Subject: Driverless stackers for our rack depots

We are a service company that stores and moves returnable steel racks, and we build and maintain our own trucks. We need the design of a driverless, battery-powered straddle stacker: a truck with a lifting mast and forks between two legs. We plan to build 60 a year.

It must carry 4 t, with the load's centre 600 mm from the fork face, and raise its forks to 5 m. The racks travel in nested stacks up to 1,600 mm wide and 1,200 mm deep. They stand on the floor. Their fork openings are 180 mm wide and 75 mm high, 800 mm between centres. They are bare steel and slide easily, and nobody straps them down. We stock forks to ISO 2328 class 3A, so the truck must take these.

The floors are dry, level concrete. Doorways are 2.5 m wide and 2.75 m high. With its forks the truck may be 2.4 m long, and without a load it must turn about within a radius of 2.0 m. Our trailer carries 4.2 t, so that is the limit for the empty truck with its battery.

We expect at least 6 km/h empty, 0.2 m/s of lift with the full load, and six hours between charges at our 48 V chargers. If power fails, the truck must stop and the load must stay up. People walk in the same aisles, so it has to satisfy ISO 3691-4.

Our own fitters repair these trucks in the depots with hand tools and a crane, but without welding. Worn units must come out that way.

This is a mid-priced machine. Cost matters, but a truck that stands still costs us more than a good bearing. Processes and suppliers are up to you.

## Design

## Where four tonnes stand on the floor

All positions are measured from the nose. The fork face lies at 1,064 mm, so the load's centre is at 1,664. The drive wheel stands at 330 and the two load wheels at 1,755. The load is therefore 91 mm inside the wheelbase.

The load wheels take (1,664 − 330) / 1,425 = 94% of it, or 1,870 kg each. If half of a 3.7 t truck also rests on them, each carries 2,800 kg, or 27 kN. I design for 30 kN.

## Four choices

| Choice | Taken | Alternative, and why it loses |
|---|---|---|
| Legs | Load axle under the load | Axle at the fork face: 4,000 × 600 = 2.4 million kg mm tips the truck. Even if all 4,200 kg allowed stood on the drive wheel, only 4,200 × 734 = 3.1 million would hold it. That leaves 1.28 before any braking. |
| Mast | Three nested frames | Two frames: 60 + 1,660 + 1,640 = 3,360 mm. Using the 274 mm spare in the doorway for both strokes gives 3,908. |
| Tilt | Fork frame on the carriage | Whole mast: 2 degrees forward at 5 m moves the load 175 mm, 84 past the load axle. On the level the truck would still stand, but with less in hand, and every tilt would carry the rack off its place. |
| Steering | One driven wheel, ±90 degrees | At ±60 degrees the turning centre moves 823 mm aside, and the far front corner needs over 2.3 m. |

## Five metres from a 2,476 mm mast

The carriage climbs 1,660 mm in the inner frame. Then the middle frame rises 1,640, and chains pull the inner one twice as far: 60 + 1,660 + 3,280 = 5,000 mm.

I estimate the carriage with forks at 550 kg, and each moving frame at 410.

- **Centre cylinder, bore 101.6:** at 2:1 it needs 2 × 4,550 × 9.81 = 89 kN, or 11.0 MPa.
- **Two side cylinders, bore 69.85:** they need (2 × 4,960 + 410) × 9.81 = 101 kN, or 13.2 MPa.

One pump line feeds all three. The centre cylinder needs less pressure, so it moves first without a sequence valve. The relief valve is set to 16 MPa.

A side rod of 50.8 mm has 2,153 mm free at full lift. Taken as pinned at both ends it buckles at 146 kN, against 51 kN of load.

The carriage rollers stand 500 apart. Taken about the rail's middle, which is on the safe side because the chains pull 101 mm nearer the forks, the load alone puts 39.2 × 845 / 500 / 2 = 33 kN on each, and about 35 with the carriage. On a 132.6 mm roller that gives roughly 725 MPa of contact pressure. The moving frames' rollers stand 545 apart, but these frames are lifted at 665 mm from the nose, farther from the load. Their rollers carry about 39 kN each, at roughly 765 MPa. The S355 rail should bear 797, which is a thin margin.

Both free-lift sheaves sit on one plain 50 mm pin, so no weld carries them. Its bending stress is 44.6 kN × 31.3 mm / 12,270 mm³ = 114 MPa.

## Keeping loose racks on the forks

The fork frame hangs on two 40 mm pins and tilts from 2 degrees forward to 4 back. It travels at 2.8 back. Two 70 mm plungers push 335 mm below the pins. The load asks 39.2 × 752 / 335 = 88 kN, and I allow 100 with the frame. The plungers give 119 kN at 16 MPa after seal friction. Weight brings the frame back, so single-acting cylinders are enough.

## Driving and steering on one wheel

With 2% rolling resistance, 7.7 t needs 1.5 kN, or 260 N m at the 343 mm wheel. An 8 kW motor and a 22:1 gearbox give 700 N m rated and 1,900 peak.

Turning the wheel on the spot is harder. I allow 3 t on it, in case more than half of the truck rests there. At a friction of 0.7 the 130 mm tread resists with 0.7 × 29.4 kN × 130 / 4 = 670 N m. A 1.5 kW servo through 40:1 and a 5:1 gear pair gives 700 N m rated and 1,600 peak. The gearbox hangs on a slewing ring.

## Pieces at 60 trucks a year

This volume pays for no stamping or die-casting tools. Most pieces are therefore flat plates with jig-drilled holes, or simple turned parts.

| Pieces | Material | Process, and what it asks |
|---|---|---|
| Chassis, carriage and fork-frame plates | S355, mostly 9.5 to 25 mm | Laser, weld; pivot and axle holes finished afterwards |
| Outer leg walls, covers | S235, 12.7 and 3 to 5 mm | Laser, press brake; open bends |
| Drive plate | S355, 31 mm | Plasma, grind, ream; screwed on, so no weld warps the ring's seat |
| Mast rails | S355 channel | Saw, drill |
| Cylinder barrels, pistons, rods | S355, C45, chromed shaft steel | Honed tube and ground bar sawn; pistons turned |
| Axles, sheaves, pins | 42CrMo4 | Turn |
| Load-wheel hubs | Cast iron | Turn; polyurethane tread cast on |
| Steering pinion | 16MnCr5 | Hob, case harden, grind the bore |
| Oil tank | S235, 3 mm | Fold, weld |
| Valve block | Aluminium 6061 | Mill |
| Hood | ABS, 5 mm | Vacuum form on one male tool |
| Line pulleys | Acetal | Turn |

Motors, gearbox, slewing ring, bearings, mast rollers, chains, forks, tilt cylinders, valves, battery and sensors are bought.

## Lines that move

The lift hose runs over a pulley at 102 mm radius; it allows 90. The 10 mm mast cable runs at 82 and needs 75. The traction motor's cables hang in a free bight above the steering axis. The side cylinders breathe through leak lines to the tank.

## Building and repairing

1. Weld and paint the chassis, then fit the load wheels.
2. Fit tank, pump and battery in bays beside the drive, which keeps the body short, and the controls on the bulkhead behind it.
3. Bring in the complete drive unit from the front, on ten M12 screws.
4. Bolt the outer mast frame between the cheeks with shims and stand the side cylinders in it. Then lower in the other two frames, already nested with carriage and centre cylinder.
5. Add the main chains, forks, sensors and hood.

For repair, the hood comes off with six screws and one plug, and the drive unit leaves as one piece. A side cylinder comes out sideways and then upward, once a crane has hoisted the middle frame out.

## Check against the brief

- **Forks to 5 m:** met, 5,000 mm.
- **4 t at full height:** not yet met. The cylinders can lift it, but one degree of mast lean at 5 m moves the forks 87 mm, and the load's centre starts only 91 inside the load axle. I rate 4 t only to 3,500 mm until a tilt test. The controller must enforce that height; its overload cut-off, at 4.4 t, doesn't yet. The axle can stay where it is for that test: even at 3.4 t, half of the truck on the drive wheel holds with 1,700 × 1,425 = 2.4 million kg mm, which 4 t reaches only about 600 mm past the axle.
- **Racks:** met. There is 1,792 mm between the axle screws' heads for stacks of 1,600. The forks are 55 × 150, 800 apart, with their top at 60, for openings 75 high and 180 wide.
- **ISO 2328 class 3A:** met, with a fork frame 508 high whose lower edge is 76 above the forks' underside.
- **Doorway:** met, 2,248 wide over the rubber edges (2,500 allowed) and 2,476 high with the mast down (2,750).
- **Length:** met, 2,168 of 2,400 at full back tilt.
- **Turning radius:** met, about 1,795 of 2,000.
- **Mass:** specified at 3.4 t; my assembly estimates add up to 3.7. Both pass the trailer's 4.2 t; weigh the first truck.
- **Speed:** met by calculation, 650 degrees/s × 171.5 mm = 7.0 km/h against 6.
- **Lift speed:** 0.23 m/s from 56 L/min; to be timed.
- **Six hours at 48 V:** 404 Ah is 19.4 kWh, or 3.2 kW on average; to be tested on your routes.
- **Unstrapped racks:** to be tested under braking. The travel tilt alone holds them up to 0.48 m/s²; friction must do the rest, so measure it and set the braking rate by it.
- **Power failure:** a spring-applied brake, a lowering valve that shuts without current and hose-burst valves provide for it; to be tested.
- **ISO 3691-4:** to be assessed. The nose scanners' guards are 24 mm high and end 2 below the scanners' windows. At the scanners' own height of 68 they would shadow a wedge of about 45 degrees on each side, which only the safety edges and creep speed would cover. Whether the low guards still shield the scanners from knocks has to be tried.
- **Depot repair:** met for drive unit, load wheels, cylinders, mast rollers, chains and the tilt plungers' wear pads. A worn load-wheel tread is exchanged with its hub. Welded pads would miss the need, so two M6 screws hold each one, above the plunger's rim and clear of the spot where it presses. While a crane holds the forks fully back, 37 mm are free in front of the pads at these screws, and the plungers can be pushed in.
- **60 a year:** the processes suit it.
- **Dry, level concrete:** the polyurethane treads suit it.
- **Cost:** not costed; a priced parts list is still to be drawn up.

Two further weak spots remain: the rail's contact margin, and lift cylinders without end cushions, which rely on the controller to slow them. A load of 4.4 t, just short of the cut-off, would use up the first, so the rails need a steel of higher yield. For the second, the blow of an unslowed stop has to be worked out, and cushions added if piston or gland can't take it.

## What still holds up release

No truck runs among people before the low guards have been tried, the braking and power-failure tests passed, and ISO 3691-4 has been assessed. The controller's height limit for 4 t, the rails' steel and the cylinders' end stops must be settled first too. The tilt test holds up release for 4 t at 5 m.

design.py (build123d, millimetres) builds the pieces and their assembly, and ends with product, the parts list, where each made piece names the folder of its shop programs. Its other words: bodies: what moves as one, the first standing still; joins: how the copies of a body hold; joints: a tree, each at 0 in the pose drawn; stops: copies that meet at the end of a range; couples: gears, screws, belts and cables; followers: pushed along until they touch; rolls: how it runs on the floor; cables: drawn only; order: each copy with the way it comes from, and how far; show: about six seconds of the product at work; along: threaded on before the wire is fixed; carries: the load of its use; yearly: how many are made in a year; spec: the ratings, loads, sizes and flows of such a product; drives: what moves each axis; tools: tool points with their payload; unit: two parts of one bought reducer or screw. Part 1 of 7:

FILE: design.py
"""Driverless straddle stacker, 4 t to 5 m. The nose is at x = 0 and the forks point to +x;"near" is the -y side."""
import math
from bisect import bisect
from functools import cache
from typing import NamedTuple

from build123d import *


# ---------------------------------------------------------------- stock and threads
T3, T5, T6, T10, T13, T19, T25, T32, T38 = 3.04, 4.76, 6.35, 9.53, 12.7, 19.05, 25.4, 31.75, 38.1
G12, G12_STUD = 20.955, 14  # ISO 228 G1/2; ISO 1179 stud end
PITCH = {4: 0.7, 5: 0.8, 6: 1, 8: 1.25, 10: 1.5, 12: 1.75, 16: 2, 20: 2.5, G12: 1.814}
CLEAR = {4: 4.5, 5: 5.5, 6: 6.6, 8: 9, 10: 11, 12: 13.5, 16: 17.5, 20: 22}
COARSE = {16: 18.5, 20: 24}  # ISO 273, coarse series
POINT = 0.3  # length of a drill's point over its diameter
DEVICE_HOLE, PILOT_HOLE = 22.5, 12.5  # IEC 60947-5-1 panel devices; pilot lamps
SLEEVE_HOLE, POWER_BUSH, LARGE_BUSH, SMALL_BUSH = 11, 34, 21, 12  # holes for the hood's screw sleeves and for cable bushes
WELD_ROOM = 12  # bolted parts keep so far from the chassis' seams, whose fillets have legs of 8
EDGE_BREAK, HAND_HOLE = 0.5, 100  # cut edges that a hand meets are ground off at 45 degrees before painting
LEAK_PORT, LEAK_D, SMALL_HOSE = 10, 8, 10  # ports M10 x 1 and tube of the leak lines; the tilt hose's outside

# ---------------------------------------------------------------- chassis
LENGTH, BODY_HALF, BODY_REAR = 1960, 635, 635
FLOOR, DECK = 100, 260
UNDER, WALL_TOP = FLOOR - T25, DECK - T13
NOSE_R, SKIRT_X, SKIRT_TOP = 1790, 50, 172
LEG_OUT, LEG_WIDTH, LEG_END = 1100, 188, 1946
LEG_IN, TRACK_HALF = LEG_OUT - LEG_WIDTH, LEG_OUT - LEG_WIDTH / 2
WING_ROOT, WING_SWEEP, WING_FACET, WING_CORNER, WALL_BEND = 636, 23, 96, 50, 22
AXLE_X, WHEEL_R, WHEEL_WIDTH = 1755, 165, 140
WHEEL_BAY, ARCH_Z, ARCH_R, ARCH_ANGLE = 1586, 72, 272, 89
HUB_D, AXLE_D, KEEPER_D, KEEPER_T, KEEPER_PITCH = 212, 50, 92, 8, 72
BEARING_D, BEARING_WIDTH, SPACER_D, SPACER_T = 110, 44.4, 64, 9.1  # DIN 628 bearing 3310
AXLE_HOLE, WHEEL_SHIM = AXLE_D + 0.03, 2  # drilled and honed in line after welding; each shim pack is picked, 0 to 4 thick, to suit the painted leg
BEARING_PRESS = 0.03  # interference on the diameter, N7
TREAD_BOND = 0.05  # the primer between hub and tread
BULKHEAD_X, BULKHEAD_TOP, CHEEK_REAR, CHEEK_TOP = 600, 1402, 880, 1397
BULKHEAD_REAR, SIDE_IN = BULKHEAD_X + T19, BODY_HALF - T13
BAY_HALF, DRIVE_PLATE_Z, DRIVE_PLATE_HALF, DRIVE_PLATE_X = 245, 500, 280, (100, 572)
DRIVE_BOLTS_X, DRIVE_NOTCH_X, DRIVE_NOTCH_Y = (130, 215, 300, 385, 552), 500, (-100, 215)
BRACE_FRONT, BRACE_OUT, BRACE_LOW, BRACE_SLOPE, SHEET_BEND = 650, 1005, 310, 24, 4
COLUMN_OUT, COLUMN_REAR, COLUMN_LOW, COLUMN_TOP, COLUMN_DUCT, COLUMN_BEND = 510, 852, 500, 1097, 482, 5
SOCKET_AT, SOCKET_SIZE = (752, 868), (44, 120)
COLUMN_SCREW_Y, COLUMN_SCREW_X, COLUMN_SCREWS_Z = 485, 665, (640, 1000)  # each column is a cover, screwed at its top and rear
LOUVRES, LOUVRE_PITCH, LOUVRE_ANGLE, LOUVRE_WIDTH = 7, 34, 20, 13
LOUVRE_REAR, LOUVRE_LOW, LOUVRE_LONGEST, LOUVRE_STEP = 560, 590, 176, 5
TAB_SIZE, DECK_SCREWS = 40, [(337, -652), (416, -717), (401, -932), (385, -1048)]  # they blank the holes for a side guard
TAB_TAIL, TOP_TAB_TAIL, TOP_TAB_NOTCH = 20.1, 38, 1394  # the hood's side tabs butt on the side plates, and its two upper tabs lie in notches of the bulkhead
SCANNER_AT, GUARD_AT, GUARD_SIZE, GUARD_HIGH, SCANNER_TOP = (42, 280), (34, 356), 50.8, 24, 168  # the guards end below the scanners' windows
REAR_SCANNER_AT, SCANNER_PAD = (985, 790), 42  # behind the cross plates, between the legs
SKIRT_MIDDLE_HALF, SKIRT_SIDE, SKIRT_SCREW_PITCH, SKIRT_SCREW_Z = 232, (390, 632), 114, 153
EDGE_Z, EDGE_HIGH, EDGE_THICK, EDGE_START, EDGE_SCREWS = 110, 40, 24, 400, (520, 950, 1380, 1890)
EDGE_RAIL_T, EDGE_RAIL_HIGH, EDGE_BARB, END_EDGE_HALF, END_EDGE_PITCH = 5, 22, 0.8, 76, 100
STOP_AT, BEACON_AT, SHELF_SIZE = (765, 503, 1272), (785, 502, 1624), 80

# ---------------------------------------------------------------- hood: x, y, z along the lines that run up its front and over its top
HOOD_LOW, HOOD_REAR, HOOD_WALL, HOOD_TRIM, NOSE_X, HOOD_UPRIGHT = 178, 620, 5, 1.5, 33, 450
FAN_X, FAN_Z = 480, 1100  # the sections fan about this line
RIB_EDGE = (120, [(41, 125, 640), (62, 140, 800), (100, 155, 950), (152, 160, 1080)])
RIB_FOOT = (165, [(51, 170, 640), (82, 185, 800), (126, 200, 950), (168, 205, 1080)])
VALLEY = (380, [(87, 378, 640), (114, 372, 800), (148, 362, 950), (176, 350, 1080)])
CREST = (455, [(98, 455, 700), (118, 455, 950), (132, 455, 1100), (146, 450, 1200), (172, 445, 1305), (225, 435, 1368), (330, 425, 1402), (490, 420, 1417), (680, 420, 1428)])
FACET = (560, [(128, 552, 700), (146, 542, 950), (163, 538, 1100), (180, 535, 1200), (207, 535, 1292), (260, 535, 1352), (360, 535, 1388), (500, 535, 1404), (680, 535, 1415)])
CREASE = [(168, 630, 120), (166, 629, 450), (168, 627, 700), (186, 626, 950), (211, 625, 1100), (233, 625, 1190), (266, 624, 1266), (333, 622, 1323), (433, 620, 1353), (548, 621, 1367), (680, 623, 1378)]
SEAT_HALF = (160, 205, 340)  # where rib edge, rib foot and valley run under the panel
BLEND = (14, 14, 22, 26, 22, 12)
HOOD_EDGE, HOOD_EDGE_R = [(234, 120), (262, 543), (289, 795), (327, 1044), (373, 1250), (680, 1319)], 30
HOOD_SCREW_SECTIONS = (16, 28)
PANEL_START, PANEL_HEADING, PANEL_T, PANEL_HALF, PANEL_REAR_HALF = (203, 1195), 72, 6, 314, 285
PANEL_RUN = [40, (90, 26), 130, (110, 42), 260]  # straights, and bends as radius and angle
PANEL_TOP_RUN = 216
BUTTONS = {"Stop button": [(106, 0)], "Start button": [(104, 85)], "Reset button": [(104, 165)], "Push button": [(104, -110), (104, -185), (58, 205), (56, 265)],
           "Key switch": [(20, -255), (20, 235)], "Display": [(34, 0)]}  # up the slope, across
PILOT_LAMPS = [(74, y) for y in (85, 0, -110, -185)]
PANEL_SCREWS = [(181.5, -190), (181.5, 190)]  # along the top, across
BADGE_X, BADGE_Z, BADGE_R, BADGE_LEAN, BADGE_T = 89, 956, 1350, 6.5, 5
BADGE = [(160, 0), (295, 95), (315, 158), (133, 158), (95, 128)]
PLINTH_MARGIN, PLINTH_DEPTH, PLINTH_SLOPE, PLINTH_CORNER, PLINTH_BLEND = 14, 100, 0.4, 22, 16
INSERT_Z, INSERT, INSERT_T = 243, [(465, 0), (345, 187)], 4
BOSS, BOSS_T, BOSS_SLOT = [(415, 16), (330, 146)], 12, [(300, 38), (322, 72), (300, 72), (290, 56)]

# ---------------------------------------------------------------- drive unit
STEER_X, DRIVE_R, DRIVE_WIDTH, DRIVE_WELL = 330, 171.5, 130, 440
MODULE, RING_TEETH, PINION_TEETH, BACKLASH = 4, 100, 20, 0.25
DRIVE_PLATE_T, DOWEL_D, DOWEL_LONG, DOWEL_PROUD = T32 - 0.8, 10, 24, 10  # ring and servo each sit on a dowel and a diamond pin, whose holes are reamed in one jig
DIAMOND_D, DIAMOND_LAND, DIAMOND_WAIST = 9.8, 2.5, 7  # in a hole of 10 this head gives 0.35 each way toward the dowel, and 0.1 across
DIAMOND_SHANK, DIAMOND_PRESS, KNOCK_OUT = 13, 0.02, 5.5  # H7/p6; the shank is shut in between its hole's floor and the part that it locates
RING_Z, RING_TOP, RING_BORE, RING_RACE, RING_INNER_PCD, RING_OUTER_PCD, RING_BOLTS = 440, 490, 230, 296, 264, 344, 8
SERVO_ANGLE, SERVO_PCD, SERVO_PILOT, SERVO_TOP = -55, 138, 90, 900
SERVO_RATIO, SERVO_ROTOR_D, SERVO_ROTOR_Z, SERVO_GAP, SERVO_SPINDLE = 40, 56, (715, 805), 0.6, 19
PINION_Z, PINION_WIDTH, PINION_BORE, KEY_WIDTH, KEYWAY_TO = 442, 46, 32, 10, 19.3  # DIN 6885 key 10 x 8
MOTOR_D, MOTOR_TOP, MOTOR_PCD, WHEEL_PCD = 216, 790, 190, 106
IDLER_Y, HELICAL_RATIO, BEVEL_RATIO = 110, 4, 5.5
HOME_AT, HOME_GAP, CAM_RADII, CAM_ANGLES, CAM_SCREW_R = (STEER_X - 188, 0), 1.5, (152, 197), (180, 275), 162

# ---------------------------------------------------------------- mast
MAST_HEIGHT, MAST_HALF, RAIL_X, RAIL_DEPTH, RAIL_WIDTH, RAIL_WALL = 2476, 440, 730, 177.8, 63.5, 22.225
RAIL_MID, RAIL_REAR, STAGE = RAIL_X + RAIL_DEPTH / 2, RAIL_X + RAIL_DEPTH, 68
MIDDLE_HALF, INNER_HALF, CARRIER_HALF = (MAST_HALF - k * STAGE for k in (1, 2, 3))
OUTER_RAIL, MOVING_RAIL, MIDDLE_Z, INNER_Z = 2370, 2348, 122, 126
ROLLER_D, ROLLER_BORE, ROLLER_WIDTH, ROLLER_SEAT, ROLLER_STAND, SIDE_PLAY = 132.6, 55, 41, 24, 8.5, 0.5
ROLLER_LOW, ROLLER_SPAN, CARRIAGE_SPAN = 66, 545, 500
STUB_PILOT, STUB_HOLE, ROLLER_SHIM, ROLLER_PRESS = 24, 24.5, 2, 0.03  # each shim pack is picked, 0 to 4 thick, to suit the welded frames
MAIN_STROKE, FREE_LIFT, FORK_LOW, RAISED = 1640, 1660, 60, 375
MAST_SHIM, WASHER_T = T5, 3  # the shims are picked when the mast is set
CHEEK_IN, CHEEK_OUT = MAST_HALF + MAST_SHIM, MAST_HALF + MAST_SHIM + T25
MAST_BOLTS = [(RAIL_MID + dx, z) for dx in (-28, 28) for z in (330, 430)]
LUG_BOLTS = [(683, 1417), (683, 1453)]
TIE_X, TIE_FRONT_HALF, TIE_BEND, TIE_TOP, TIE_BAR, TIE_SILL, TIE_LOW, TIE_WINDOW_HALF = 560, 350, 26, 1978, 1892, 1618, 1560, 268
TIE_BOLT = (833, 1939)
STRAP_Z, STRAP_BOLTS, BRACKET_SLOT = 1895, [(610, 262), (610, 325), (706, 392)], 56
STRAP_HOLE, CUSHION_HIGH, ROD_WASHER, ROD_HOLE = 78, 20, 10, 19  # a rubber ring and a spherical washer let each side cylinder follow the mast's head
RAM_X, RAM_Y, CENTRE_RAM_X = 665, 352, 838
HEAD_X, HEAD_REAR, HEAD_Z, RIB_Y, RIB_HIGH = BULKHEAD_REAR - T38, 696, 2438, 310, 190
CHAIN_R, CHAIN_D, SHEAVE_D, SHEAVE_WIDTH, SHEAVE_Y, STUB_COLLAR, STUB_FOOT = 82, 24, 170, 52, 210, 23.75, 70
SHEAVE_FOOT, SHEAVE_SHANK, SHANK_PROUD = 92, 60, 9  # a head sheave's stub passes through its plate and is welded on both sides
CLIP_D, CLIP_T, CLIP_WIDE, CLIP_GROOVE = 112.5, 2.5, 4.5, 2.7  # flat-wire circlip for a bore of 110
YOKE_Z, U_BOLT_Z, ANCHOR_Z, ANCHOR_BLOCK, ANCHOR_MITRE = 1000, 1050, 250, 63.5, 22
INNER_TIE_HIGH, INNER_TIE_X, FREE_CHAIN_Y = 146, RAIL_X - T19, 100
CROSSHEAD_Z, CROSSHEAD, CROSSHEAD_HIGH, PIN_PRESS = 1400, 82.55, 101.6, 0.03
CROSSHEAD_HALF, PIN_RISE = FREE_CHAIN_Y - BEARING_WIDTH / 2 - SPACER_T, CROSSHEAD_HIGH - CROSSHEAD / 2
SEAT_TOP, SEAT_HALF_WIDTH = INNER_Z + 2 * T25, 236  # the centre ram's seat
TOP_SWITCH_X, TOP_SWITCH_Z = 54, MIDDLE_Z + ROLLER_LOW + ROLLER_SPAN + MAIN_STROKE  # the upper roller's rim covers it over the last 26 of the stroke
TOP_STOP_X, TOP_STOP_RISE, CRANE_HOLE = 45, 67, 25  # two M20 bolts bar each channel, 5 over the upper roller at full lift (ISO 3691-1)
OUTER_STOP, MOVING_STOP = TOP_SWITCH_Z + TOP_STOP_RISE - FLOOR, INNER_Z + ROLLER_LOW + ROLLER_SPAN + MAIN_STROKE + TOP_STOP_RISE - MIDDLE_Z  # from the rail's foot


class Pulley(NamedTuple):
    """What runs over it: diameter and radius of its centre line; then the pulley's own diameter, and its room on the stub."""
    line: float
    r: float
    rim: float
    wide: float


HOSE_PULLEY, CABLE_PULLEY, PULLEY_COLLAR, CAP_T = Pulley(20, 102, 224, 27), Pulley(10, 82, 176, 17), 3, 6
SHEAVE_Z, PULLEY_Z = HEAD_Z - CHAIN_R - CHAIN_D / 2 - 8, HEAD_Z - HOSE_PULLEY.rim / 2 - 4  # the head plate keeps chains and hose in their grooves
KEEPER_X, KEEPER_CHAIN, KEEPER_CABLE, KEEPER_TOP = -32, 96, 89, 126  # the crosshead's chain keeper, from the sheaves' axis


class Ram(NamedTuple):
    """A single-acting lift cylinder: tube outside, bore, rod, stroke, gland thread, collar, the gland's neck and the height of its head, rod length."""
    tube: float
    bore: float
    rod: float
    stroke: float
    thread: float
    collar: float
    neck: float
    head: float
    length: float


RAM_BLOCK, RAM_SEAM, RAM_BASE, ROOT_FACE, OIL_WAY, FOOT_RELIEF = 36, 43, 52, 1.5, 12, 8  # the base's square foot, weld seam and spigot
PISTON_HIGH, ROD_SEAT, PISTON_RELIEF, STUD_LONG, STUD_IN, STUD_TAP = 36, 4, 1.5, 45, 16, 19
COLLAR_SOCKET, COLLAR_LAND, COLLAR_BAND, COLLAR_HIGH, VENT_Z, BARREL_SKIM, SKIM_LONG = 14, 2, 20, 40, 14, 0.3, 16  # from the barrel's end
GLAND_PITCH, GLAND_NOSE, GLAND_FLANGE, GLAND_RELIEF, GLAND_PLAY, AIR_GAP, AIR_HOLE = 1.5, 14, 11, 4, 0.06, 1.5, 3.5
BUSH_Z, BUSH_LONG, BUSH_WALL, BUSH_PLAY, BUSH_PRESS = 18, 38.1, 2.38, 0.12, 0.04  # wrapped bush, inch series
SEAL_WIDTH, SEAL_DEEP, SEAL_SQUEEZE, WIPER_HIGH, WIPER_WALL = 18, 8, 0.6, 7, 4
LEAD_IN, LEAD_ANGLE, MOUTH, PILOT_SEAT = 6, 15, (0.45, 2.5), 0.1  # the collar's cone; under it the barrel's own chamfer
ROD_FOOT = RAM_BASE + PISTON_HIGH - ROD_SEAT
SIDE_RAM = Ram(82.55, 69.85, 50.8, MAIN_STROKE, 76, 94, 68, 33, HEAD_Z - ROD_WASHER - FLOOR - ROD_FOOT)
CENTRE_RAM = Ram(114.3, 101.6, 69.85, FREE_LIFT / 2, 108, 127, 88, 26, CROSSHEAD_Z - SEAT_TOP - ROD_FOOT)

# ---------------------------------------------------------------- carriage, at its lowest and with level forks: ISO 2328 class 3A
FORK_THICK, FORK_WIDTH, FORK_LENGTH, FORK_Y, LOAD_CENTRE = 55, 150, 1070, 400, 600
BAR_X, CARRIAGE_HALF, FRAME_HIGH, HOOK_LIP, HOOK_PLAY, BAR_HIGH = 958, 662, 508, 26, 0.5, 115
LIP_WIDE, LIP_FLANK, NOTCH_WIDE, NOTCH_DEEP = 21.5, 20, 19, 14  # ISO 2328 class 3
FRAME_X, FRAME_Z = BAR_X + T25, FORK_LOW - FORK_THICK + 76
FRAME_TOP, SHANK_X = FRAME_Z + FRAME_HIGH, FRAME_X + T25
BAR_Z = (FRAME_Z + HOOK_LIP, FRAME_TOP - HOOK_LIP - BAR_HIGH)
CARRIAGE_ROLLER, NOTCH_PITCH, POST_BOLT_PITCH, UPRIGHT_Y, SIDE_WINDOW = 221, 100, 60, (112, 292), 590
TILT, TILT_RANGE = 2.8, (-2, 4)  # forks, frame and backrest are tipped back for travel
PIVOT, PIVOT_D, PIVOT_EYE, PIVOT_GAP, PIVOT_HEAD, PIVOT_SCREW = (912, 580), 40, 40, 28.575, (76, 6), 29
BALL_D, BALL_OUT, BALL_WIDE, BALL_RING, LUG_EYE, LUG_LOW = 53, 62, 28, 22, 52, 400  # ISO 12240-1 spherical plain bearing GE 40, and its lug
PIVOT_HOLE, PIVOT_BLOCK = PIVOT_D + 0.03, (815, 76.2, 100)  # drilled and honed in line after welding; the block's middle, length and height
CARRIER_X, CARRIER_Z, CARRIER_WIDE = 909, (170, 322), CARRIER_HALF - T25
TILT_AT, PLUNGER_D, PLUNGER_CROWN, TILT_STROKE = (154, 245), 70, 300, 35  # with 4 t, up to 50 kN and 131 bar on each plunger
TILT_PAD, TILT_PAD_SCREW = (32, -40, 58), (20, 47)  # from the plunger's axis: half width, lower and upper edge; the screws stand above the plunger's rim
TILT_BODY, TILT_LONG, TILT_FLANGE, TILT_BOLTS, TILT_PORT = 86, 92, (88, 130, 14), (56, 104), (80, 59)
TILT_STOP_AT, TILT_STOP_LONG, TILT_STOP_HOLE = (85, 200), 80, 24  # two shoulder screws catch the frame at 4.7 degrees if the forks are set down on their tips
SHELF_TOP = CARRIER_Z[1] + T25
POST_X, POST_WIDTH, POST_LOW, POST_TOP = 936, 107, 78, 1830
BACKREST_RAILS, SLATS, SLAT_PITCH = (765, 1210, 1795), 8, 140
POST_SCREW_X, POST_SCREWS_Z = 60, (108, 360, 685, 910, 955, 1000)  # they blank the holes for a load guide
SHELF_UNITS = {"Pallet camera": (948, 0, 0), "Junction box": (907, -154, 180), "Tilt tee": (915, 154, 180)}  # x, y, turn
LOAD_PAD, LOAD_PAD_PROUD = (120, 45, 105), 12  # the load switch's pad at the forks' heel: width, lower and upper edge
ENCODER_AT, ENCODER_DUCT, WIRE_AT = (726, 320), (494, 470), (950, 700, 600)  # the wire ends on the far post, close to the pivot

# ---------------------------------------------------------------- sensor arm
ARM_TOP, ARM_HALF, ARM_SHOULDER, ARM_NOSE, ARM_DEEP, ARM_BEND = 1955, 230, 285, 215, 72, 11
ARM_BOLTS = [(y, 1912) for y in (-150, 0, 150)]
POST_AT, POST_SIZE, POST_WALL, LASER_HIGH, LASER_PCD = 378, 50.8, 3.175, 140, 92
LAMP_TILT, LAMP_X, LAMP_Z, LAMP_HOLES, HANGER_X, HANGER_DEEP = 40, 485, 1918, 80, 410, 72
CAMERA_X, ANTENNA_AT, ARM_BOX, PORT_PITCH = 250, (515, -195), (490, -75), 24
TRUNK_D, TRUNK_Y, TRUNK_CLIP_Z, COUPLING_Z, COUPLING_HALF, THIN_D, THIN_Y = 12, -100, 1595, 1505, 22, 5, -290  # the cables from the body to the arm
LEAD_CLIP_AT = (16, 1840)  # the antenna's lead is clipped to the tie's near splay: from the bend, and height

# ---------------------------------------------------------------- supply, hydraulics and controls
BATTERY = (208, BULKHEAD_X - WELD_ROOM, 290, 590, FLOOR, 1030)
BATTERY_BOLTS = (370, 510)
TANK_X, TANK_Y, TANK_TOP, TANK_LOW, TANK_FOOT = (207, BULKHEAD_X - T13), (-616, -277), 486, 110, 38  # 46 litres, filled with 39; the rams take 19.6, which leaves 100 over the strainer
TANK_CLIP, TANK_LUGS, BAFFLE_Y, BAFFLE_REAR, BAFFLE_TOP = 8, [(y, TANK_TOP + 17) for y in (-580, -320)], -391, 505, 445
LEAK_PORTS, LEAK_DUCTS = [(x, -400) for x in (505, 535, 565)], [(-235, 560), (235, 560)]
RELIEF_BAR = 160
PUMP_AT, PUMP_SHELF, PUMP_PCD, PUMP_TOP, FAN_AT = (430, -440), 655, 252, 1035, (480, -603)
TANK_PORT_X, TANK_PORT_D, TANK_PORT_PITCH, TANK_FLANGE, TANK_FLANGE_HOLES = 256, 50, 95, (64, 90, 8), 72  # ahead of the pump's shelf, so that filter and strainer lift out
TANK_PORTS = {name: (TANK_PORT_X, PUMP_AT[1] + k * TANK_PORT_PITCH) for name, k in (("suction", 0), ("return", 1), ("filler", -1))}
LID_AT, LID_D, LID_HOLE, LID_PCD, GASKET_T, GASKET_SQUEEZE, OIL_LEVEL = (-480, 392), 170, 120, 145, 2, 0.3, 436
DRAIN_AT, DRAIN_BOSS = (385, -450), 50
BLOCK_SIZE, BLOCK_AT = (76.2, 152.4, 127), (-20, 545)
VALVE_X, VALVE_Y, VALVE_Z, P_GALLERY_Z, GALLERY_D, NOSE_HOLE = -30, (45, 105), 40, 72, 11, 13
CAVITY = {"ring": (23.5, 2.6), "thread": (22.225, 15.9), "port": (20.5, 23.8), "seat": (15.875, 33.3)}  # C-10-2, 7/8-14 UNF: diameters, and depths under the spot face
CAVITY_PITCH, CAVITY_PORT, SEAL_LEAD, SPOT_D, SPOT_DEEP = 1.814, 18.3, 0.8, 34, 0.5
OUTLET_Y, A_GALLERY_Z, T_GALLERY_X = sum(VALVE_Y) / 2, BLOCK_SIZE[2] - SPOT_DEEP - CAVITY_PORT, SPOT_DEEP + CAVITY_PORT - BLOCK_SIZE[0]
HOSE_CLIP_AT = (65, 1330)
PLATE_X, PLATE_Y, PLATE_Z, PLATE_WING = BULKHEAD_X - T10, (-600, 278), (790, 1352), (465, 1175)  # the wing reaches out over the battery
LOW_DUCT, HIGH_DUCT, TRUNK_DUCT, THIN_DUCT = (488, 1055), (490, 1372), (285, 1372), (-185, 1368)  # bushed cable holes in the bulkhead: y, z
POWER_DUCTS, SIGNAL_DUCTS = [(-LOW_DUCT[0], LOW_DUCT[1]), LOW_DUCT], [(-HIGH_DUCT[0], HIGH_DUCT[1]), HIGH_DUCT, TRUNK_DUCT, THIN_DUCT]
MAST_GLANDS, MAST_GLAND_HIGH = [(35, 1370), (-75, 300)], 24  # they hold the mast cable at the bulkhead and at the inner mast: y, z
TILT_COUPLINGS = [(32, 730), (-45, 315)]  # the same for the tilt hose
BOARD_OUTPUTS = ("far beacon", "near beacon", "lamps", "fan", "brake", "valve")
BOARD_PLUGS = {"supply": (-58, 34), "control": (-22, 34), "contactor": (59, 34), **{name: (22 * k - 55, -34) for k, name in enumerate(BOARD_OUTPUTS)}}
BOARD_AT, BOARD_SIZE, BOARD_HOLES, BOARD_STAND = (165, 865), (160, 100), (148, 88), 10


class Unit(NamedTuple):
    """A bought unit on the controller plate: place, width, height, depth, and its rows of plugs from the bottom up."""
    y: float
    z: float
    w: float
    h: float
    d: float
    plugs: list


UNITS = {
    "Pump inverter": Unit(-440, 1222, 275, 232, 90, [[22] * 3, [16] * 2, [22] * 2]),
    "Traction inverter": Unit(-165, 1256, 232, 165, 90, [[22] * 3, [16] * 2, [22] * 2]),
    "Steering drive": Unit(-195, 1085, 150, 110, 50, [[14, 16, 16, 16, 14], [16, 18, 18]]),
    "Main contactor": Unit(33, 1295, 120, 80, 75, [[14, 14], [28, 28]]),
    "Precharge unit": Unit(159, 1300, 100, 70, 40, [[14], [16, 16]]),
    "Main fuse": Unit(300, 1315, 150, 56, 40, [[28, 28]]),
    "Branch fuses": Unit(13, 1200, 100, 70, 40, [[18, 18], [18, 18]]),
    "Converter": Unit(165, 1195, 180, 100, 50, [[18], [14, 18, 18]]),
    "Control fuses": Unit(-15, 925, 160, 80, 30, [[14] * 3, [14] * 3]),
    "Safety controller": Unit(-15, 1060, 150, 170, 70, [[14] * 5] * 5),
    "Computer": Unit(170, 1030, 200, 150, 60, [[16] * 5, [16] * 5]),
    "Radio switch": Unit(-15, 838, 130, 70, 36, [[14] * 3]),
    "Valve amplifier": Unit(-170, 965, 120, 60, 30, [[14] * 4]),
    "Hood socket": Unit(370, 1220, 110, 70, 30, [[14] * 3, [28]]),
}
ISOLATOR, ISOLATOR_KNOB = Unit(555, 1225, 100, 100, 70, [[28], [28]]), 44  # on the bulkhead; its knob stands out behind the body
SAFETY_PORTS = ("far scanner", "far edge", "home", "near edge", "near scanner", "pressure", "board", "speed", "steering angle", "charge pilot", "height", "far rear scanner", "supply",
                "near rear scanner", "near stop", "far stop", "far mast", "hood", "mirror", "near mast", "Computer", "Precharge unit", "Traction inverter", "Pump inverter", "Steering drive")


# ================================================================ ways of drawing
CUT, LOW = Mode.SUBTRACT, (Align.CENTER, Align.CENTER, Align.MIN)
UP, DOWN, FRONT, REAR, NEAR, FAR = (0, 0, 1), (0, 0, -1), (-1, 0, 0), (1, 0, 0), (0, -1, 0), (0, 1, 0)
BOTH = (-1, 1)


def tan(a):
    return math.tan(math.radians(a))


def polar(r, a):
    return Vector(r * math.cos(math.radians(a)), r * math.sin(math.radians(a)))


def circle_of(d, count, first=0, centre=(0, 0)):
    return [tuple(Vector(centre) + polar(d / 2, first + 360 * k / count))[:2] for k in range(count)]


def sym(half):
    """A half outline and its mirror about the sketch's y axis."""
    return [*half, *[(-u, *rest) for u, *rest in reversed(half) if u]]


def at(origin, z=UP, x=None):
    return Plane(origin, x_dir=x or ((1, 0, 0) if abs(Vector(z).X) < 1e-6 else Vector(0, 0, 1).cross(Vector(z))), z_dir=z).location


def side(y):
    """For a plate drawn in x and z, whose thickness runs from y toward the near side."""
    return at((0, y, 0), NEAR)


def sides(inner, t):
    return [side(-inner), side(inner + t)]


def across(x):
    """For a plate drawn in y and z, whose thickness runs from x toward the rear."""
    return at((x, 0, 0), REAR)


def flipped(z, t):
    """A level plate on the near side, and the same turned over on the far side."""
    return [Pos(0, 0, z), Pos(0, 0, z + t) * Rot(180, 0, 0)]


def shape_of(points):
    """A face from corners; a third number rounds that corner."""
    face = Face(Wire.make_polygon([(p[0], p[1], 0) for p in points]))
    for p in points:
        if len(p) > 2 and p[2]:
            face = face.fillet_2d(p[2], [face.vertices().sort_by_distance((p[0], p[1], 0))[0]])
    return face


def outline(*points, mode=Mode.ADD):
    add(shape_of(points), mode=mode)


def panel(x0, x1, y0, y1, r=0, mode=Mode.ADD):
    outline((x0, y0, r), (x1, y0, r), (x1, y1, r), (x0, y1, r), mode=mode)


def holes(d, *points):
    with Locations(*points):
        Circle(d / 2, mode=CUT)


def block(x0, x1, y0, y1, z0, z1, r=0, mode=Mode.ADD):
    add(Solid.extrude(Pos(0, 0, z0) * shape_of([(x0, y0, r), (x1, y0, r), (x1, y1, r), (x0, y1, r)]), (0, 0, z1 - z0)), mode=mode)


def rod(d, z0, z1, *places, mode=Mode.ADD):
    with Locations(*(places or [(0, 0)])), Locations((0, 0, z0)):
        Cylinder(d / 2, z1 - z0, align=LOW, mode=mode)


def bore(d, z0, z1, *places):
    rod(d, z0, z1, *places, mode=CUT)


def spin(*profile, places=((0, 0),), mode=Mode.ADD):
    """Revolves a profile of (radius, z) about z."""
    with Locations(*places):
        add(Solid.revolve(Plane.XZ * shape_of(profile), 360, Axis.Z), mode=mode)


def hexagon(af, z0, z1, mode=Mode.ADD):
    add(Solid.extrude(Pos(0, 0, z0) * shape_of(circle_of(af * 2 / math.sqrt(3), 6)), (0, 0, z1 - z0)), mode=mode)


def tap_drill(size, pitch):
    return round(size - pitch, 1) if size < 14 else round(2 * (size - pitch)) / 2


def drilled(d, depth, *places):
    """Blind holes with the drill's point; each place's z points out of the work."""
    spin((0, 0), (d / 2, 0), (d / 2, -depth), (0, -depth - POINT * d), places=places, mode=CUT)


def tapped(size, depth, *places, pitch=None):
    pitch = pitch or PITCH[size]
    core, floor = tap_drill(size, pitch) / 2, -depth - 2 * pitch
    spin((0, 0), (size / 2, 0), (size / 2, -depth), (core, -depth), (core, floor), (0, floor - 2 * POINT * core), places=places, mode=CUT)


def walk(start, heading, run, shift=0):
    """Edges along straights and (radius, turn to the right) bends, shifted to the left."""
    here, edges = Vector(start) + polar(shift, heading + 90), []
    for leg in run:
        if isinstance(leg, tuple):
            r, turn = leg
            hand = math.copysign(1, turn)
            centre = here + polar(r + hand * shift, heading - 90 * hand)
            mid, end = (centre + polar(r + hand * shift, heading + 90 * hand - turn * k) for k in (0.5, 1))
            edges.append(Edge.make_three_point_arc(here, mid, end))
            heading -= turn
        else:
            end = here + polar(leg, heading)
            edges.append(Edge.make_line(here, end))
        here = end
    return edges


def closed(edges, *corners):
    """The face inside a run of edges and the corners that lead back to its start."""
    points = [edges[-1] @ 1, *map(Vector, corners), edges[0] @ 0]
    return Face(Wire([*edges, *(Edge.make_line(a, b) for a, b in zip(points, points[1:]))]))


def grown(points, by):
    """The corners of an anticlockwise outline, moved outward; each with 1 if it is convex and -1 if not."""
    out = []
    for a, p, b in zip(points[-1:] + points[:-1], points, points[1:] + points[:1]):
        u, w = (Vector(p) - Vector(a)).normalized(), (Vector(b) - Vector(p)).normalized()
        q = Vector(p) + (Vector(u.Y, -u.X) + Vector(w.Y, -w.X)) * (by / (1 + u.dot(w)))
        out.append((q.X, q.Y, math.copysign(1, u.cross(w).Z)))
    return out


def gear_face(teeth):
    """Involute teeth of 20 degrees, 2.25 modules deep; a tooth stands on the x axis."""
    pitch = MODULE * teeth / 2
    base, root, tip = pitch * math.cos(math.radians(20)), pitch - 1.25 * MODULE, pitch + MODULE
    involute = lambda r: math.sqrt((r / base) ** 2 - 1) - math.acos(base / r)
    half = lambda r: math.degrees((math.pi * MODULE / 2 - BACKLASH) / (2 * pitch) + involute(pitch) - involute(max(r, base)))
    radii, edges = [max(root, base) + (tip - max(root, base)) * f for f in (0, 0.1, 0.3, 0.6, 1)], []
    for k in range(teeth):
        a = 360 * k / teeth
        for hand in BOTH:
            flank = [polar(r, a + hand * half(r)) for r in radii]
            edges.append(Edge.make_spline(flank) if root < base else Edge.make_three_point_arc(flank[0], flank[3], flank[4]))
            if root < base:
                edges.append(Edge.make_line(polar(root, a + hand * half(root)), flank[0]))
        edges.append(Edge.make_three_point_arc(polar(tip, a - half(tip)), polar(tip, a), polar(tip, a + half(tip))))
        edges.append(Edge.make_three_point_arc(polar(root, a + half(root)), polar(root, a + 180 / teeth), polar(root, a + 360 / teeth - half(root))))
    face = Face(Wire(edges))
    return face.fillet_2d(0.48 * MODULE, [v for v in face.vertices() if Vector(v).length < root + 0.01]) if root < base else face


# ---------------------------------------------------------------- sheet metal
class Bend(NamedTuple):
    """A bend along the middle of its allowance. What lies right of the line from start to end folds up (or down, if the angle is negative)."""
    start: tuple
    end: tuple
    angle: float
    radius: float
    rolled: bool = False

    def k(self, t):
        return 0.38 if self.radius <= t else 0.43 if self.radius <= 3 * t else 0.5


class Blank(NamedTuple):
    """A flat pattern, a point on the face that stays flat, and the bends from there outward."""
    face: Face
    thickness: float
    base: tuple
    bends: list


def allowance(angle, radius, t):
    return math.radians(abs(angle)) * (radius + Bend(0, 0, angle, radius).k(t) * t)


def bend_zone(zone, t, bend):
    """The strip zone, which starts at x = 0, curled about an axis along y."""
    side, neutral, half = math.copysign(1, bend.angle), bend.radius + bend.k(t) * t, math.radians(abs(bend.angle)) / 2
    axis, box = Axis((0, 0, t + bend.radius if side > 0 else -bend.radius), (0, -side, 0)), zone.bounding_box()
    whole = abs(zone.area - box.size.X * box.size.Y) < 1e-3 and box.size.X > 2 * half * neutral - 1e-3
    y0, y1 = (box.min.Y, box.max.Y) if whole else (box.min.Y - 1, box.max.Y + 1)
    ring = Solid.revolve(Face(Wire.make_polygon([(0, y0, 0), (0, y1, 0), (0, y1, t), (0, y0, t)])), abs(bend.angle), axis)
    if whole:
        return ring

    def rays(wire):
        def spot(p, reach):
            turn = p.X / neutral
            return axis.position + Vector(math.sin(turn), 0, -side * math.cos(turn)) * (reach / math.cos(turn - half)) + (0, p.Y, 0)
        straight = lambda e: e.geom_type == GeomType.LINE and min(abs((e % 0).X), abs((e % 0).Y)) < 1e-9
        edges = [part for e in wire.edges() for part in ([e.trim(0, 0.5), e.trim(0.5, 1)] if e.is_closed else [e])]
        return Solid.make_loft([Wire([Edge.make_line(spot(e @ 0, r), spot(e @ 1, r)) if straight(e) else Edge.make_spline([spot(e @ (k / 8), r) for k in range(9)], parameters=list(range(9)))
                                      for e in edges]) for r in (bend.radius * math.cos(half) - 1, bend.radius + t + 1)], ruled=True)
    curled = (ring & rays(zone.outer_wire())).solid()
    return curled.cut(*map(rays, zone.inner_wires())) if zone.inner_wires() else curled


def folded(blank, broken=False):
    """The solids of a folded piece: its bends and its flats, these with their cut edges broken if asked."""
    t, flats, solids = blank.thickness, [(blank.face, Location())], []
    for bend in blank.bends:
        a, b, width = Vector(bend.start), Vector(bend.end), allowance(bend.angle, bend.radius, t)
        across = Vector((b - a).Y, -(b - a).X).normalized()
        frame = Plane(a - across * width / 2, x_dir=across, z_dir=(0, 0, 1)).location
        strip = frame * Face(Wire.make_polygon([(0, -0.1), (width, -0.1), (width, (b - a).length + 0.1), (0, (b - a).length + 0.1)]))
        centre = (0, 0, t + bend.radius if bend.angle > 0 else -bend.radius)
        swing = frame * Pos(centre) * Rot(0, -bend.angle, 0) * Pos(centre).inverse() * Pos(-width, 0, 0) * frame.inverse()
        before, flats = flats, []
        for face, place in before:
            zones = face.intersect(strip)
            zones = [z for z in zones.faces() if z.area > 0.01] if zones else []
            solids += [place * frame * bend_zone(frame.inverse() * z, t, bend) for z in zones]
            for rest in face.cut(strip).faces() if zones else [face]:
                flats.append((rest, place * swing if zones and (rest.center() - a).dot(across) > 0 else place))
    on_rim = lambda edge: any(wire.distance_to(tuple(edge @ 0.5)[:2]) < 0.01 for wire in blank.face.wires())
    for face, place in flats:
        flat = Solid.extrude(face, (0, 0, t))
        solids.append(place * (flat.chamfer(EDGE_BREAK, None, cut_edges(flat, t).filter_by(on_rim)) if broken else flat))
    return solids


def broad_faces(piece, t):
    """The flat faces of the sheet itself, without those that were cut through it."""
    return [face for face in piece.faces().filter_by(GeomType.PLANE) if 2 * face.area / sum(edge.length for edge in face.edges()) > t]


def cut_edges(piece, t):
    """The edges round the outline and the windows of a flat piece of sheet; holes too small for a hand are left out."""
    faces = [(face, face.edges()) for face in piece.faces()]
    square = lambda edge: abs(Vector.dot(*(face.normal_at(edge @ 0.5) for face, rim in faces if edge in rim))) < 0.1
    small = lambda edge: edge.is_closed and 2 * edge.radius < HAND_HOLE
    return ShapeList(edge for face in broad_faces(piece, t) for edge in face.edges() if not small(edge) and square(edge))


def setback(angle, radius, t):
    """From the outer corner of a bend to where the flat begins."""
    return (radius + t) * tan(abs(angle) / 2)


def bend_at(u, angle, radius, t, way, span=(-3000, 3000), rolled=False):
    """A bend that starts at u on the flat and folds what lies further along way: "+x", "-x", "+y" or "-y"."""
    mid = u + (1 if way[0] == "+" else -1) * allowance(angle, radius, t) / 2
    a, b = span if way in ("+x", "-y") else span[::-1]
    return Bend(*(((mid, a), (mid, b)) if way[1] == "x" else ((a, mid), (b, mid))), angle, radius, rolled)


def curved(face, t, radius, half, base):
    """A blank that is rolled from x = -half to half, hollow side down."""
    return Blank(face, t, base, [bend_at(-half, -math.degrees(2 * half / (radius + t / 2)), radius, t, "+x", (-10, 250), True)])


def on_curve(radius, t, half, turn=0):
    """Lays such a blank on a cylinder about y, with its middle turned from +z toward +x."""
    return Rot(0, turn - math.degrees(half / (radius + t / 2)), 0) * Pos(half, 0, radius)


# ================================================================ chassis
def nose_x(y, front):
    return front + NOSE_R - math.sqrt(NOSE_R ** 2 - y ** 2)


def nose_angle(y):
    return math.degrees(math.asin(y / NOSE_R))


def nose_axis(front, z):
    """The axis of the nose's curve: y is up, z points forward and x to the near side."""
    return at((front + NOSE_R, 0, z), FRONT, NEAR)


WING_START, WING_HEADING, WING_TURN = (nose_x(WING_ROOT, SKIRT_X), -WING_ROOT), WING_SWEEP - 90, 90 - WING_SWEEP - WING_CORNER
WING_BENDS = [(WALL_BEND + T13, -WING_TURN), WING_FACET, (WALL_BEND + T13, -WING_CORNER)]
WING_STEP = walk((0, 0), WING_HEADING, WING_BENDS)[-1] @ 1
WING_FRONT = (LEG_OUT - WING_ROOT + WING_STEP.Y) / polar(1, WING_SWEEP).X
LEG_START = WING_START[0] + polar(WING_FRONT, WING_SWEEP).Y + WING_STEP.X
ARCH_END = polar(ARCH_R - T6, 90 - ARCH_ANGLE / 2) + Vector(0, ARCH_Z)
ARCH_FRONT = AXLE_X - ARCH_END.X
EDGE_FRONT_SCREW = 200  # along the wing's front


def wing_line(to_x):
    return walk(WING_START, WING_HEADING, [WING_FRONT, *WING_BENDS, to_x - LEG_START])


def nose_arc(y0, y1):
    return Edge.make_three_point_arc(*[(nose_x(y, SKIRT_X), y) for y in (y0, (y0 + y1) / 2, y1)])


TANK_BOLTS = [(TANK_X[0] - TANK_FOOT + 13, y) for y in (TANK_Y[0] + 60, TANK_Y[1] - 60)]
SCANNER_SCREWS = [(x, s * y + dy) for x, y in (SCANNER_AT, REAR_SCANNER_AT) for s in BOTH for dy in (-20, 20)]
OUTLET = (BLOCK_AT[0] + OUTLET_Y, BLOCK_AT[1] + A_GALLERY_Z)
FLOOR_TEE_HOLES = [(s * 25, 0) for s in BOTH]
FLOOR_TEE_SCREWS = [(RAM_X + x, OUTLET[0]) for x, _ in FLOOR_TEE_HOLES]
BATTERY_FEET = [(BATTERY[0] - 22, y) for y in BATTERY_BOLTS]
BATTERY_EARS = [(y + 45, BATTERY[5] + 25) for y in BATTERY_BOLTS]


def make_base_plate():
    with BuildPart() as plate:
        with BuildSketch():
            add(closed([nose_arc(0, -WING_ROOT), *wing_line(WHEEL_BAY)], (WHEEL_BAY, -LEG_IN), (RAIL_REAR, -LEG_IN), (RAIL_REAR, 0)))
            panel(0, 130, -GUARD_AT[1] - 30, -SCANNER_AT[1] + 42, 14)
            panel(CHEEK_REAR, REAR_SCANNER_AT[0] + SCANNER_PAD, -REAR_SCANNER_AT[1] - SCANNER_PAD, SCANNER_PAD - REAR_SCANNER_AT[1], 14)
            mirror(about=Plane.XZ)
            holes(DRIVE_WELL, (STEER_X, 0))
            holes(DRAIN_BOSS + 14, DRAIN_AT)
            holes(6, *FLOOR_TEE_SCREWS)
            holes(CLEAR[12], *[(RAM_X, s * RAM_Y) for s in BOTH])
            holes(CLEAR[6], *SCANNER_SCREWS)
            holes(8, *TANK_BOLTS)
            holes(12, *BATTERY_FEET)
        extrude(amount=T25)
        chamfer(cut_edges(plate, T25), EDGE_BREAK)
    return plate.part


def leg_profile(front):
    """A leg's wall in x and z, with the arch over the wheel and the axle's hole."""
    arch = Edge.make_three_point_arc((AXLE_X + ARCH_END.X, ARCH_END.Y), (AXLE_X, ARCH_Z + ARCH_R - T6), (ARCH_FRONT, ARCH_END.Y))
    add(closed([arch], (ARCH_FRONT, WALL_TOP), (front, WALL_TOP), (front, FLOOR), (WHEEL_BAY, FLOOR), (WHEEL_BAY, UNDER), (LEG_END, UNDER), (LEG_END, ARCH_END.Y)))
    holes(AXLE_HOLE, (AXLE_X, WHEEL_R))


def leg_wall_blank(hand):
    second = LEG_START - allowance(WING_CORNER, WALL_BEND, T13) - WING_FACET
    front = second - allowance(WING_TURN, WALL_BEND, T13) - WING_FRONT
    with BuildSketch() as flat:
        leg_profile(front)
        holes(5, *[(x, EDGE_Z) for x in (front + EDGE_FRONT_SCREW, *EDGE_SCREWS)])
    return Blank(flat.face(), T13, (1200, 180), [bend_at(u, hand * a, WALL_BEND, T13, "-x", (FLOOR - 5, DECK)) for u, a in ((LEG_START, WING_CORNER), (second, WING_TURN))])


def make_near_leg_wall():
    with BuildPart() as wall:
        add(folded(leg_wall_blank(-1), broken=True))
    return wall.part


def make_far_leg_wall():
    with BuildPart() as wall:
        add(folded(leg_wall_blank(1), broken=True))
    return wall.part


KEEPER_SCREWS = [(AXLE_X + s * KEEPER_PITCH / 2, WHEEL_R) for s in BOTH]


def make_inner_leg_wall():
    with BuildPart() as wall:
        with BuildSketch():
            leg_profile(330)  # runs on inside the wing as a rib
            holes(8, *KEEPER_SCREWS)
        extrude(amount=T13)
        chamfer(cut_edges(wall, T13), EDGE_BREAK)
    return wall.part


def make_leg_end():
    with BuildPart() as end:
        with BuildSketch():
            panel(-LEG_WIDTH / 2 + T13, LEG_WIDTH / 2 - T13, UNDER, ARCH_END.Y)
            holes(5, *[(s * END_EDGE_PITCH / 2, EDGE_Z) for s in BOTH])
        extrude(amount=T13)
        chamfer(cut_edges(end, T13), EDGE_BREAK)
    return end.part


ARCH_HALF = allowance(ARCH_ANGLE, ARCH_R - T6, T6) / 2


def arch_blank():
    with BuildSketch() as flat:
        panel(-ARCH_HALF, ARCH_HALF, 0, LEG_WIDTH)
    return curved(flat.face(), T6, ARCH_R - T6, ARCH_HALF, (-ARCH_HALF, LEG_WIDTH / 2))


def make_wheel_arch():
    with BuildPart() as arch:
        add(folded(arch_blank()))
        chamfer(arch.faces().filter_by(Axis.Y).edges(), EDGE_BREAK)
    return arch.part

def make_deck():
    with BuildPart() as deck:
        with BuildSketch():
            end = ARCH_FRONT - 0.5
            add(closed(wing_line(end), (end, -LEG_IN), (CHEEK_REAR, -LEG_IN), (CHEEK_REAR, -CHEEK_OUT), (BULKHEAD_REAR, -CHEEK_OUT), (BULKHEAD_REAR, -SIDE_IN),
                       (BODY_REAR, -SIDE_IN), (BODY_REAR, -BODY_HALF), (250, -BODY_HALF), (250, -WING_ROOT)))
            holes(8, *DECK_SCREWS)
        extrude(amount=T13)
        chamfer(cut_edges(deck, T13), EDGE_BREAK)
    return deck.part


def brace_z(y):
    return BRACE_LOW + (BRACE_OUT - y) * tan(BRACE_SLOPE)


ENCODER_SCREWS = [(ENCODER_AT[0], ENCODER_AT[1] + s * 66) for s in BOTH]


def make_cross_plate():
    with BuildPart() as plate:
        with BuildSketch():
            toe, top = BRACE_OUT + 6, brace_z(CHEEK_OUT) + 6
            outline((CHEEK_IN, FLOOR), (LEG_IN, FLOOR), (LEG_IN, DECK), (toe, DECK), (toe, brace_z(toe) + 6, 6), (CHEEK_OUT, top), (CHEEK_IN, top))
            holes(6, *ENCODER_SCREWS)
            holes(LARGE_BUSH, ENCODER_DUCT)
        extrude(amount=T25)
        chamfer(cut_edges(plate, T25), EDGE_BREAK)
    return plate.part


PLATE_BOLTS = [*[(y, PLATE_Z[0] + 14) for y in (PLATE_Y[0] + 14, -290, PLATE_Y[1] - 12)], (PLATE_Y[0] + 14, PLATE_Z[1] - 9), (-290, 1104), (200, 1255), (PLATE_WING[0] - 14, PLATE_Z[1] - 14)]
BLOCK_HOLES = [(14, BLOCK_SIZE[2] - 14), (BLOCK_SIZE[1] - 14, 55)]
BLOCK_BOLTS = [(BLOCK_AT[0] + y, BLOCK_AT[1] + z) for y, z in BLOCK_HOLES]
CLIP_REACH, CLIP_BAND = 13, 2  # of a rubber-lined clip: from its screw to what it holds, and its thickness
HOSE_CLIP_SCREW, TRUNK_CLIP_SCREW = (HOSE_CLIP_AT[0] + HOSE_PULLEY.line / 2 + CLIP_REACH, HOSE_CLIP_AT[1]), (TRUNK_Y - TRUNK_D / 2 - CLIP_REACH, TRUNK_CLIP_Z)


def unit_holes(unit):
    corners = [(a * (unit.w / 2 - 8), b * max(unit.h / 2 - 12, 0)) for a, b in ((-1, -1), (1, 1), (-1, 1), (1, -1))]
    return corners if unit.w > 190 else corners[:2]


def make_bulkhead():
    with BuildPart() as plate:
        with BuildSketch():
            outline(*sym([(SIDE_IN, FLOOR), (SIDE_IN, 1280), (614, 1290), (606, 1360, 10), (520, BULKHEAD_TOP, 30)]))
            holes(POWER_BUSH, *POWER_DUCTS)
            holes(LARGE_BUSH, *SIGNAL_DUCTS, *LEAK_DUCTS)
            holes(ISOLATOR_KNOB + 2, ISOLATOR[:2])
            holes(6, HOSE_CLIP_SCREW, *[(ISOLATOR.y - u, ISOLATOR.z + v) for u, v in unit_holes(ISOLATOR)])
            for _, y in PANEL_SCREWS:
                panel(y - TAB_SIZE / 2 - 0.15, y + TAB_SIZE / 2 + 0.15, TOP_TAB_NOTCH, BULKHEAD_TOP + 1, mode=CUT)
            holes(36, OUTLET)
            holes(16, MAST_GLANDS[0], TILT_COUPLINGS[0])
            holes(8, *PLATE_BOLTS, *BLOCK_BOLTS, *TANK_LUGS)
            holes(12, *BATTERY_EARS)
        extrude(amount=T19)
        chamfer(cut_edges(plate, T19), EDGE_BREAK)
    return plate.part


def make_cheek():
    with BuildPart() as plate:
        with BuildSketch():
            outline((BULKHEAD_REAR, FLOOR), (CHEEK_REAR, FLOOR), (CHEEK_REAR, CHEEK_TOP, 12), (BULKHEAD_REAR, CHEEK_TOP))
            holes(COARSE[20], *MAST_BOLTS)
        extrude(amount=T25)
        chamfer(cut_edges(plate, T25), EDGE_BREAK)
    return plate.part


def make_mast_post():
    with BuildPart() as plate:
        with BuildSketch():
            outline((BULKHEAD_REAR, 1200), (RAIL_X - 8, 1270, 6), (RAIL_X - 8, 1476, 6), (640, 1476, 6), (640, CHEEK_TOP, 10), (BULKHEAD_REAR, CHEEK_TOP))
            holes(16, *LUG_BOLTS)
        extrude(amount=T19)
    return plate.part


def shim(bolts, d, margin):
    (x0, z0), (x1, z1) = min(bolts), max(bolts)
    with BuildPart() as plate:
        with BuildSketch():
            panel(x0 - margin, x1 + margin, z0 - margin, z1 + margin, 4)
            holes(d, *bolts)
        extrude(amount=MAST_SHIM)
    return plate.part


def make_mast_shim():
    return shim(MAST_BOLTS, CLEAR[20], 24)


def make_lug_shim():
    return shim(LUG_BOLTS, CLEAR[16], 16)


def make_partition():
    with BuildPart() as plate:
        with BuildSketch():
            panel(110, BULKHEAD_X, FLOOR, DRIVE_PLATE_Z)
        extrude(amount=T25)
        tapped(12, 28, *[at((x, DRIVE_PLATE_Z, T25 / 2), FAR) for x in DRIVE_BOLTS_X])
    return plate.part


SERVO_AT = tuple(Vector(STEER_X, 0) + polar(MODULE * (RING_TEETH + PINION_TEETH) / 2, SERVO_ANGLE))[:2]
RING_SCREWS = circle_of(RING_INNER_PCD, RING_BOLTS, 22.5, (STEER_X, 0))
SERVO_SCREWS = circle_of(SERVO_PCD, 4, 45, SERVO_AT)
RING_DOWELS, SERVO_DOWELS = circle_of(RING_INNER_PCD, 2, 0, (STEER_X, 0)), circle_of(SERVO_PCD, 2, 0, SERVO_AT)
DRIVE_BOLTS = [(x, s * (BAY_HALF + T25 / 2)) for s in BOTH for x in DRIVE_BOLTS_X]


def make_drive_plate():
    """Ground flat and screwed on the partitions, so that no weld warps the ring's seat; it lifts out with the whole drive unit."""
    with BuildPart() as plate:
        with BuildSketch():
            panel(*DRIVE_PLATE_X, -DRIVE_PLATE_HALF, DRIVE_PLATE_HALF, 12)
            panel(DRIVE_NOTCH_X, BULKHEAD_X, *DRIVE_NOTCH_Y, 20, mode=CUT)
            holes(RING_BORE, (STEER_X, 0))
            holes(SERVO_PILOT + 3, SERVO_AT)
            holes(CLEAR[12], *RING_SCREWS, *DRIVE_BOLTS)
            holes(DOWEL_D, RING_DOWELS[0], SERVO_DOWELS[0])
            holes(KNOCK_OUT, RING_DOWELS[1], SERVO_DOWELS[1])
            holes(8, *SERVO_SCREWS)
            holes(12, HOME_AT)
        extrude(amount=DRIVE_PLATE_T)
        drilled(DIAMOND_SHANK, DOWEL_LONG - DOWEL_PROUD, at((*RING_DOWELS[1], 0), DOWN), at((*SERVO_DOWELS[1], DRIVE_PLATE_T), UP))
    return plate.part


PUMP_BOLTS = circle_of(PUMP_PCD, 4, 45, PUMP_AT)
FAN_SCREWS, PUMP_SLOT = [(FAN_AT[0] + s * 72, FAN_AT[1]) for s in BOTH], 116


def make_pump_shelf():  # the pump, with its valve on, comes in through the slot and drops into its pilot
    with BuildPart() as plate:
        with BuildSketch():
            outline((290, -SIDE_IN), (BULKHEAD_X, -SIDE_IN), (BULKHEAD_X, -300), (290, -300, 20))
            holes(175, PUMP_AT)
            panel(280, PUMP_AT[0], PUMP_AT[1] - PUMP_SLOT / 2, PUMP_AT[1] + PUMP_SLOT / 2, mode=CUT)
            holes(10, *PUMP_BOLTS)
            holes(6, *FAN_SCREWS)
        extrude(amount=T19)
    return plate.part


def edge_outline(by):
    """What lies behind and below the hood's edge, grown toward the hood."""
    corners = grown([(760, HOOD_EDGE[0][1]), (760, HOOD_EDGE[-1][1]), *HOOD_EDGE[::-1]], by)
    return shape_of([(x, z, HOOD_EDGE_R + by if k == 3 else 0) for k, (x, z, _) in enumerate(corners)])


def make_side_plate():
    with BuildPart() as plate:
        with BuildSketch():
            add(edge_outline(-2))
            panel(HOOD_EDGE[0][0] + 2, BODY_REAR, FLOOR, 140)
            panel(0, BODY_REAR, FLOOR, 1400, mode=Mode.INTERSECT)
            for k in range(LOUVRES):
                long = LOUVRE_LONGEST - k * LOUVRE_STEP
                with Locations(Vector(LOUVRE_REAR, LOUVRE_LOW + k * LOUVRE_PITCH) - polar(long / 2, LOUVRE_ANGLE)):
                    SlotOverall(long, LOUVRE_WIDTH, rotation=LOUVRE_ANGLE, mode=CUT)
        extrude(amount=T13)
        chamfer(cut_edges(plate, T13), EDGE_BREAK)
    return plate.part
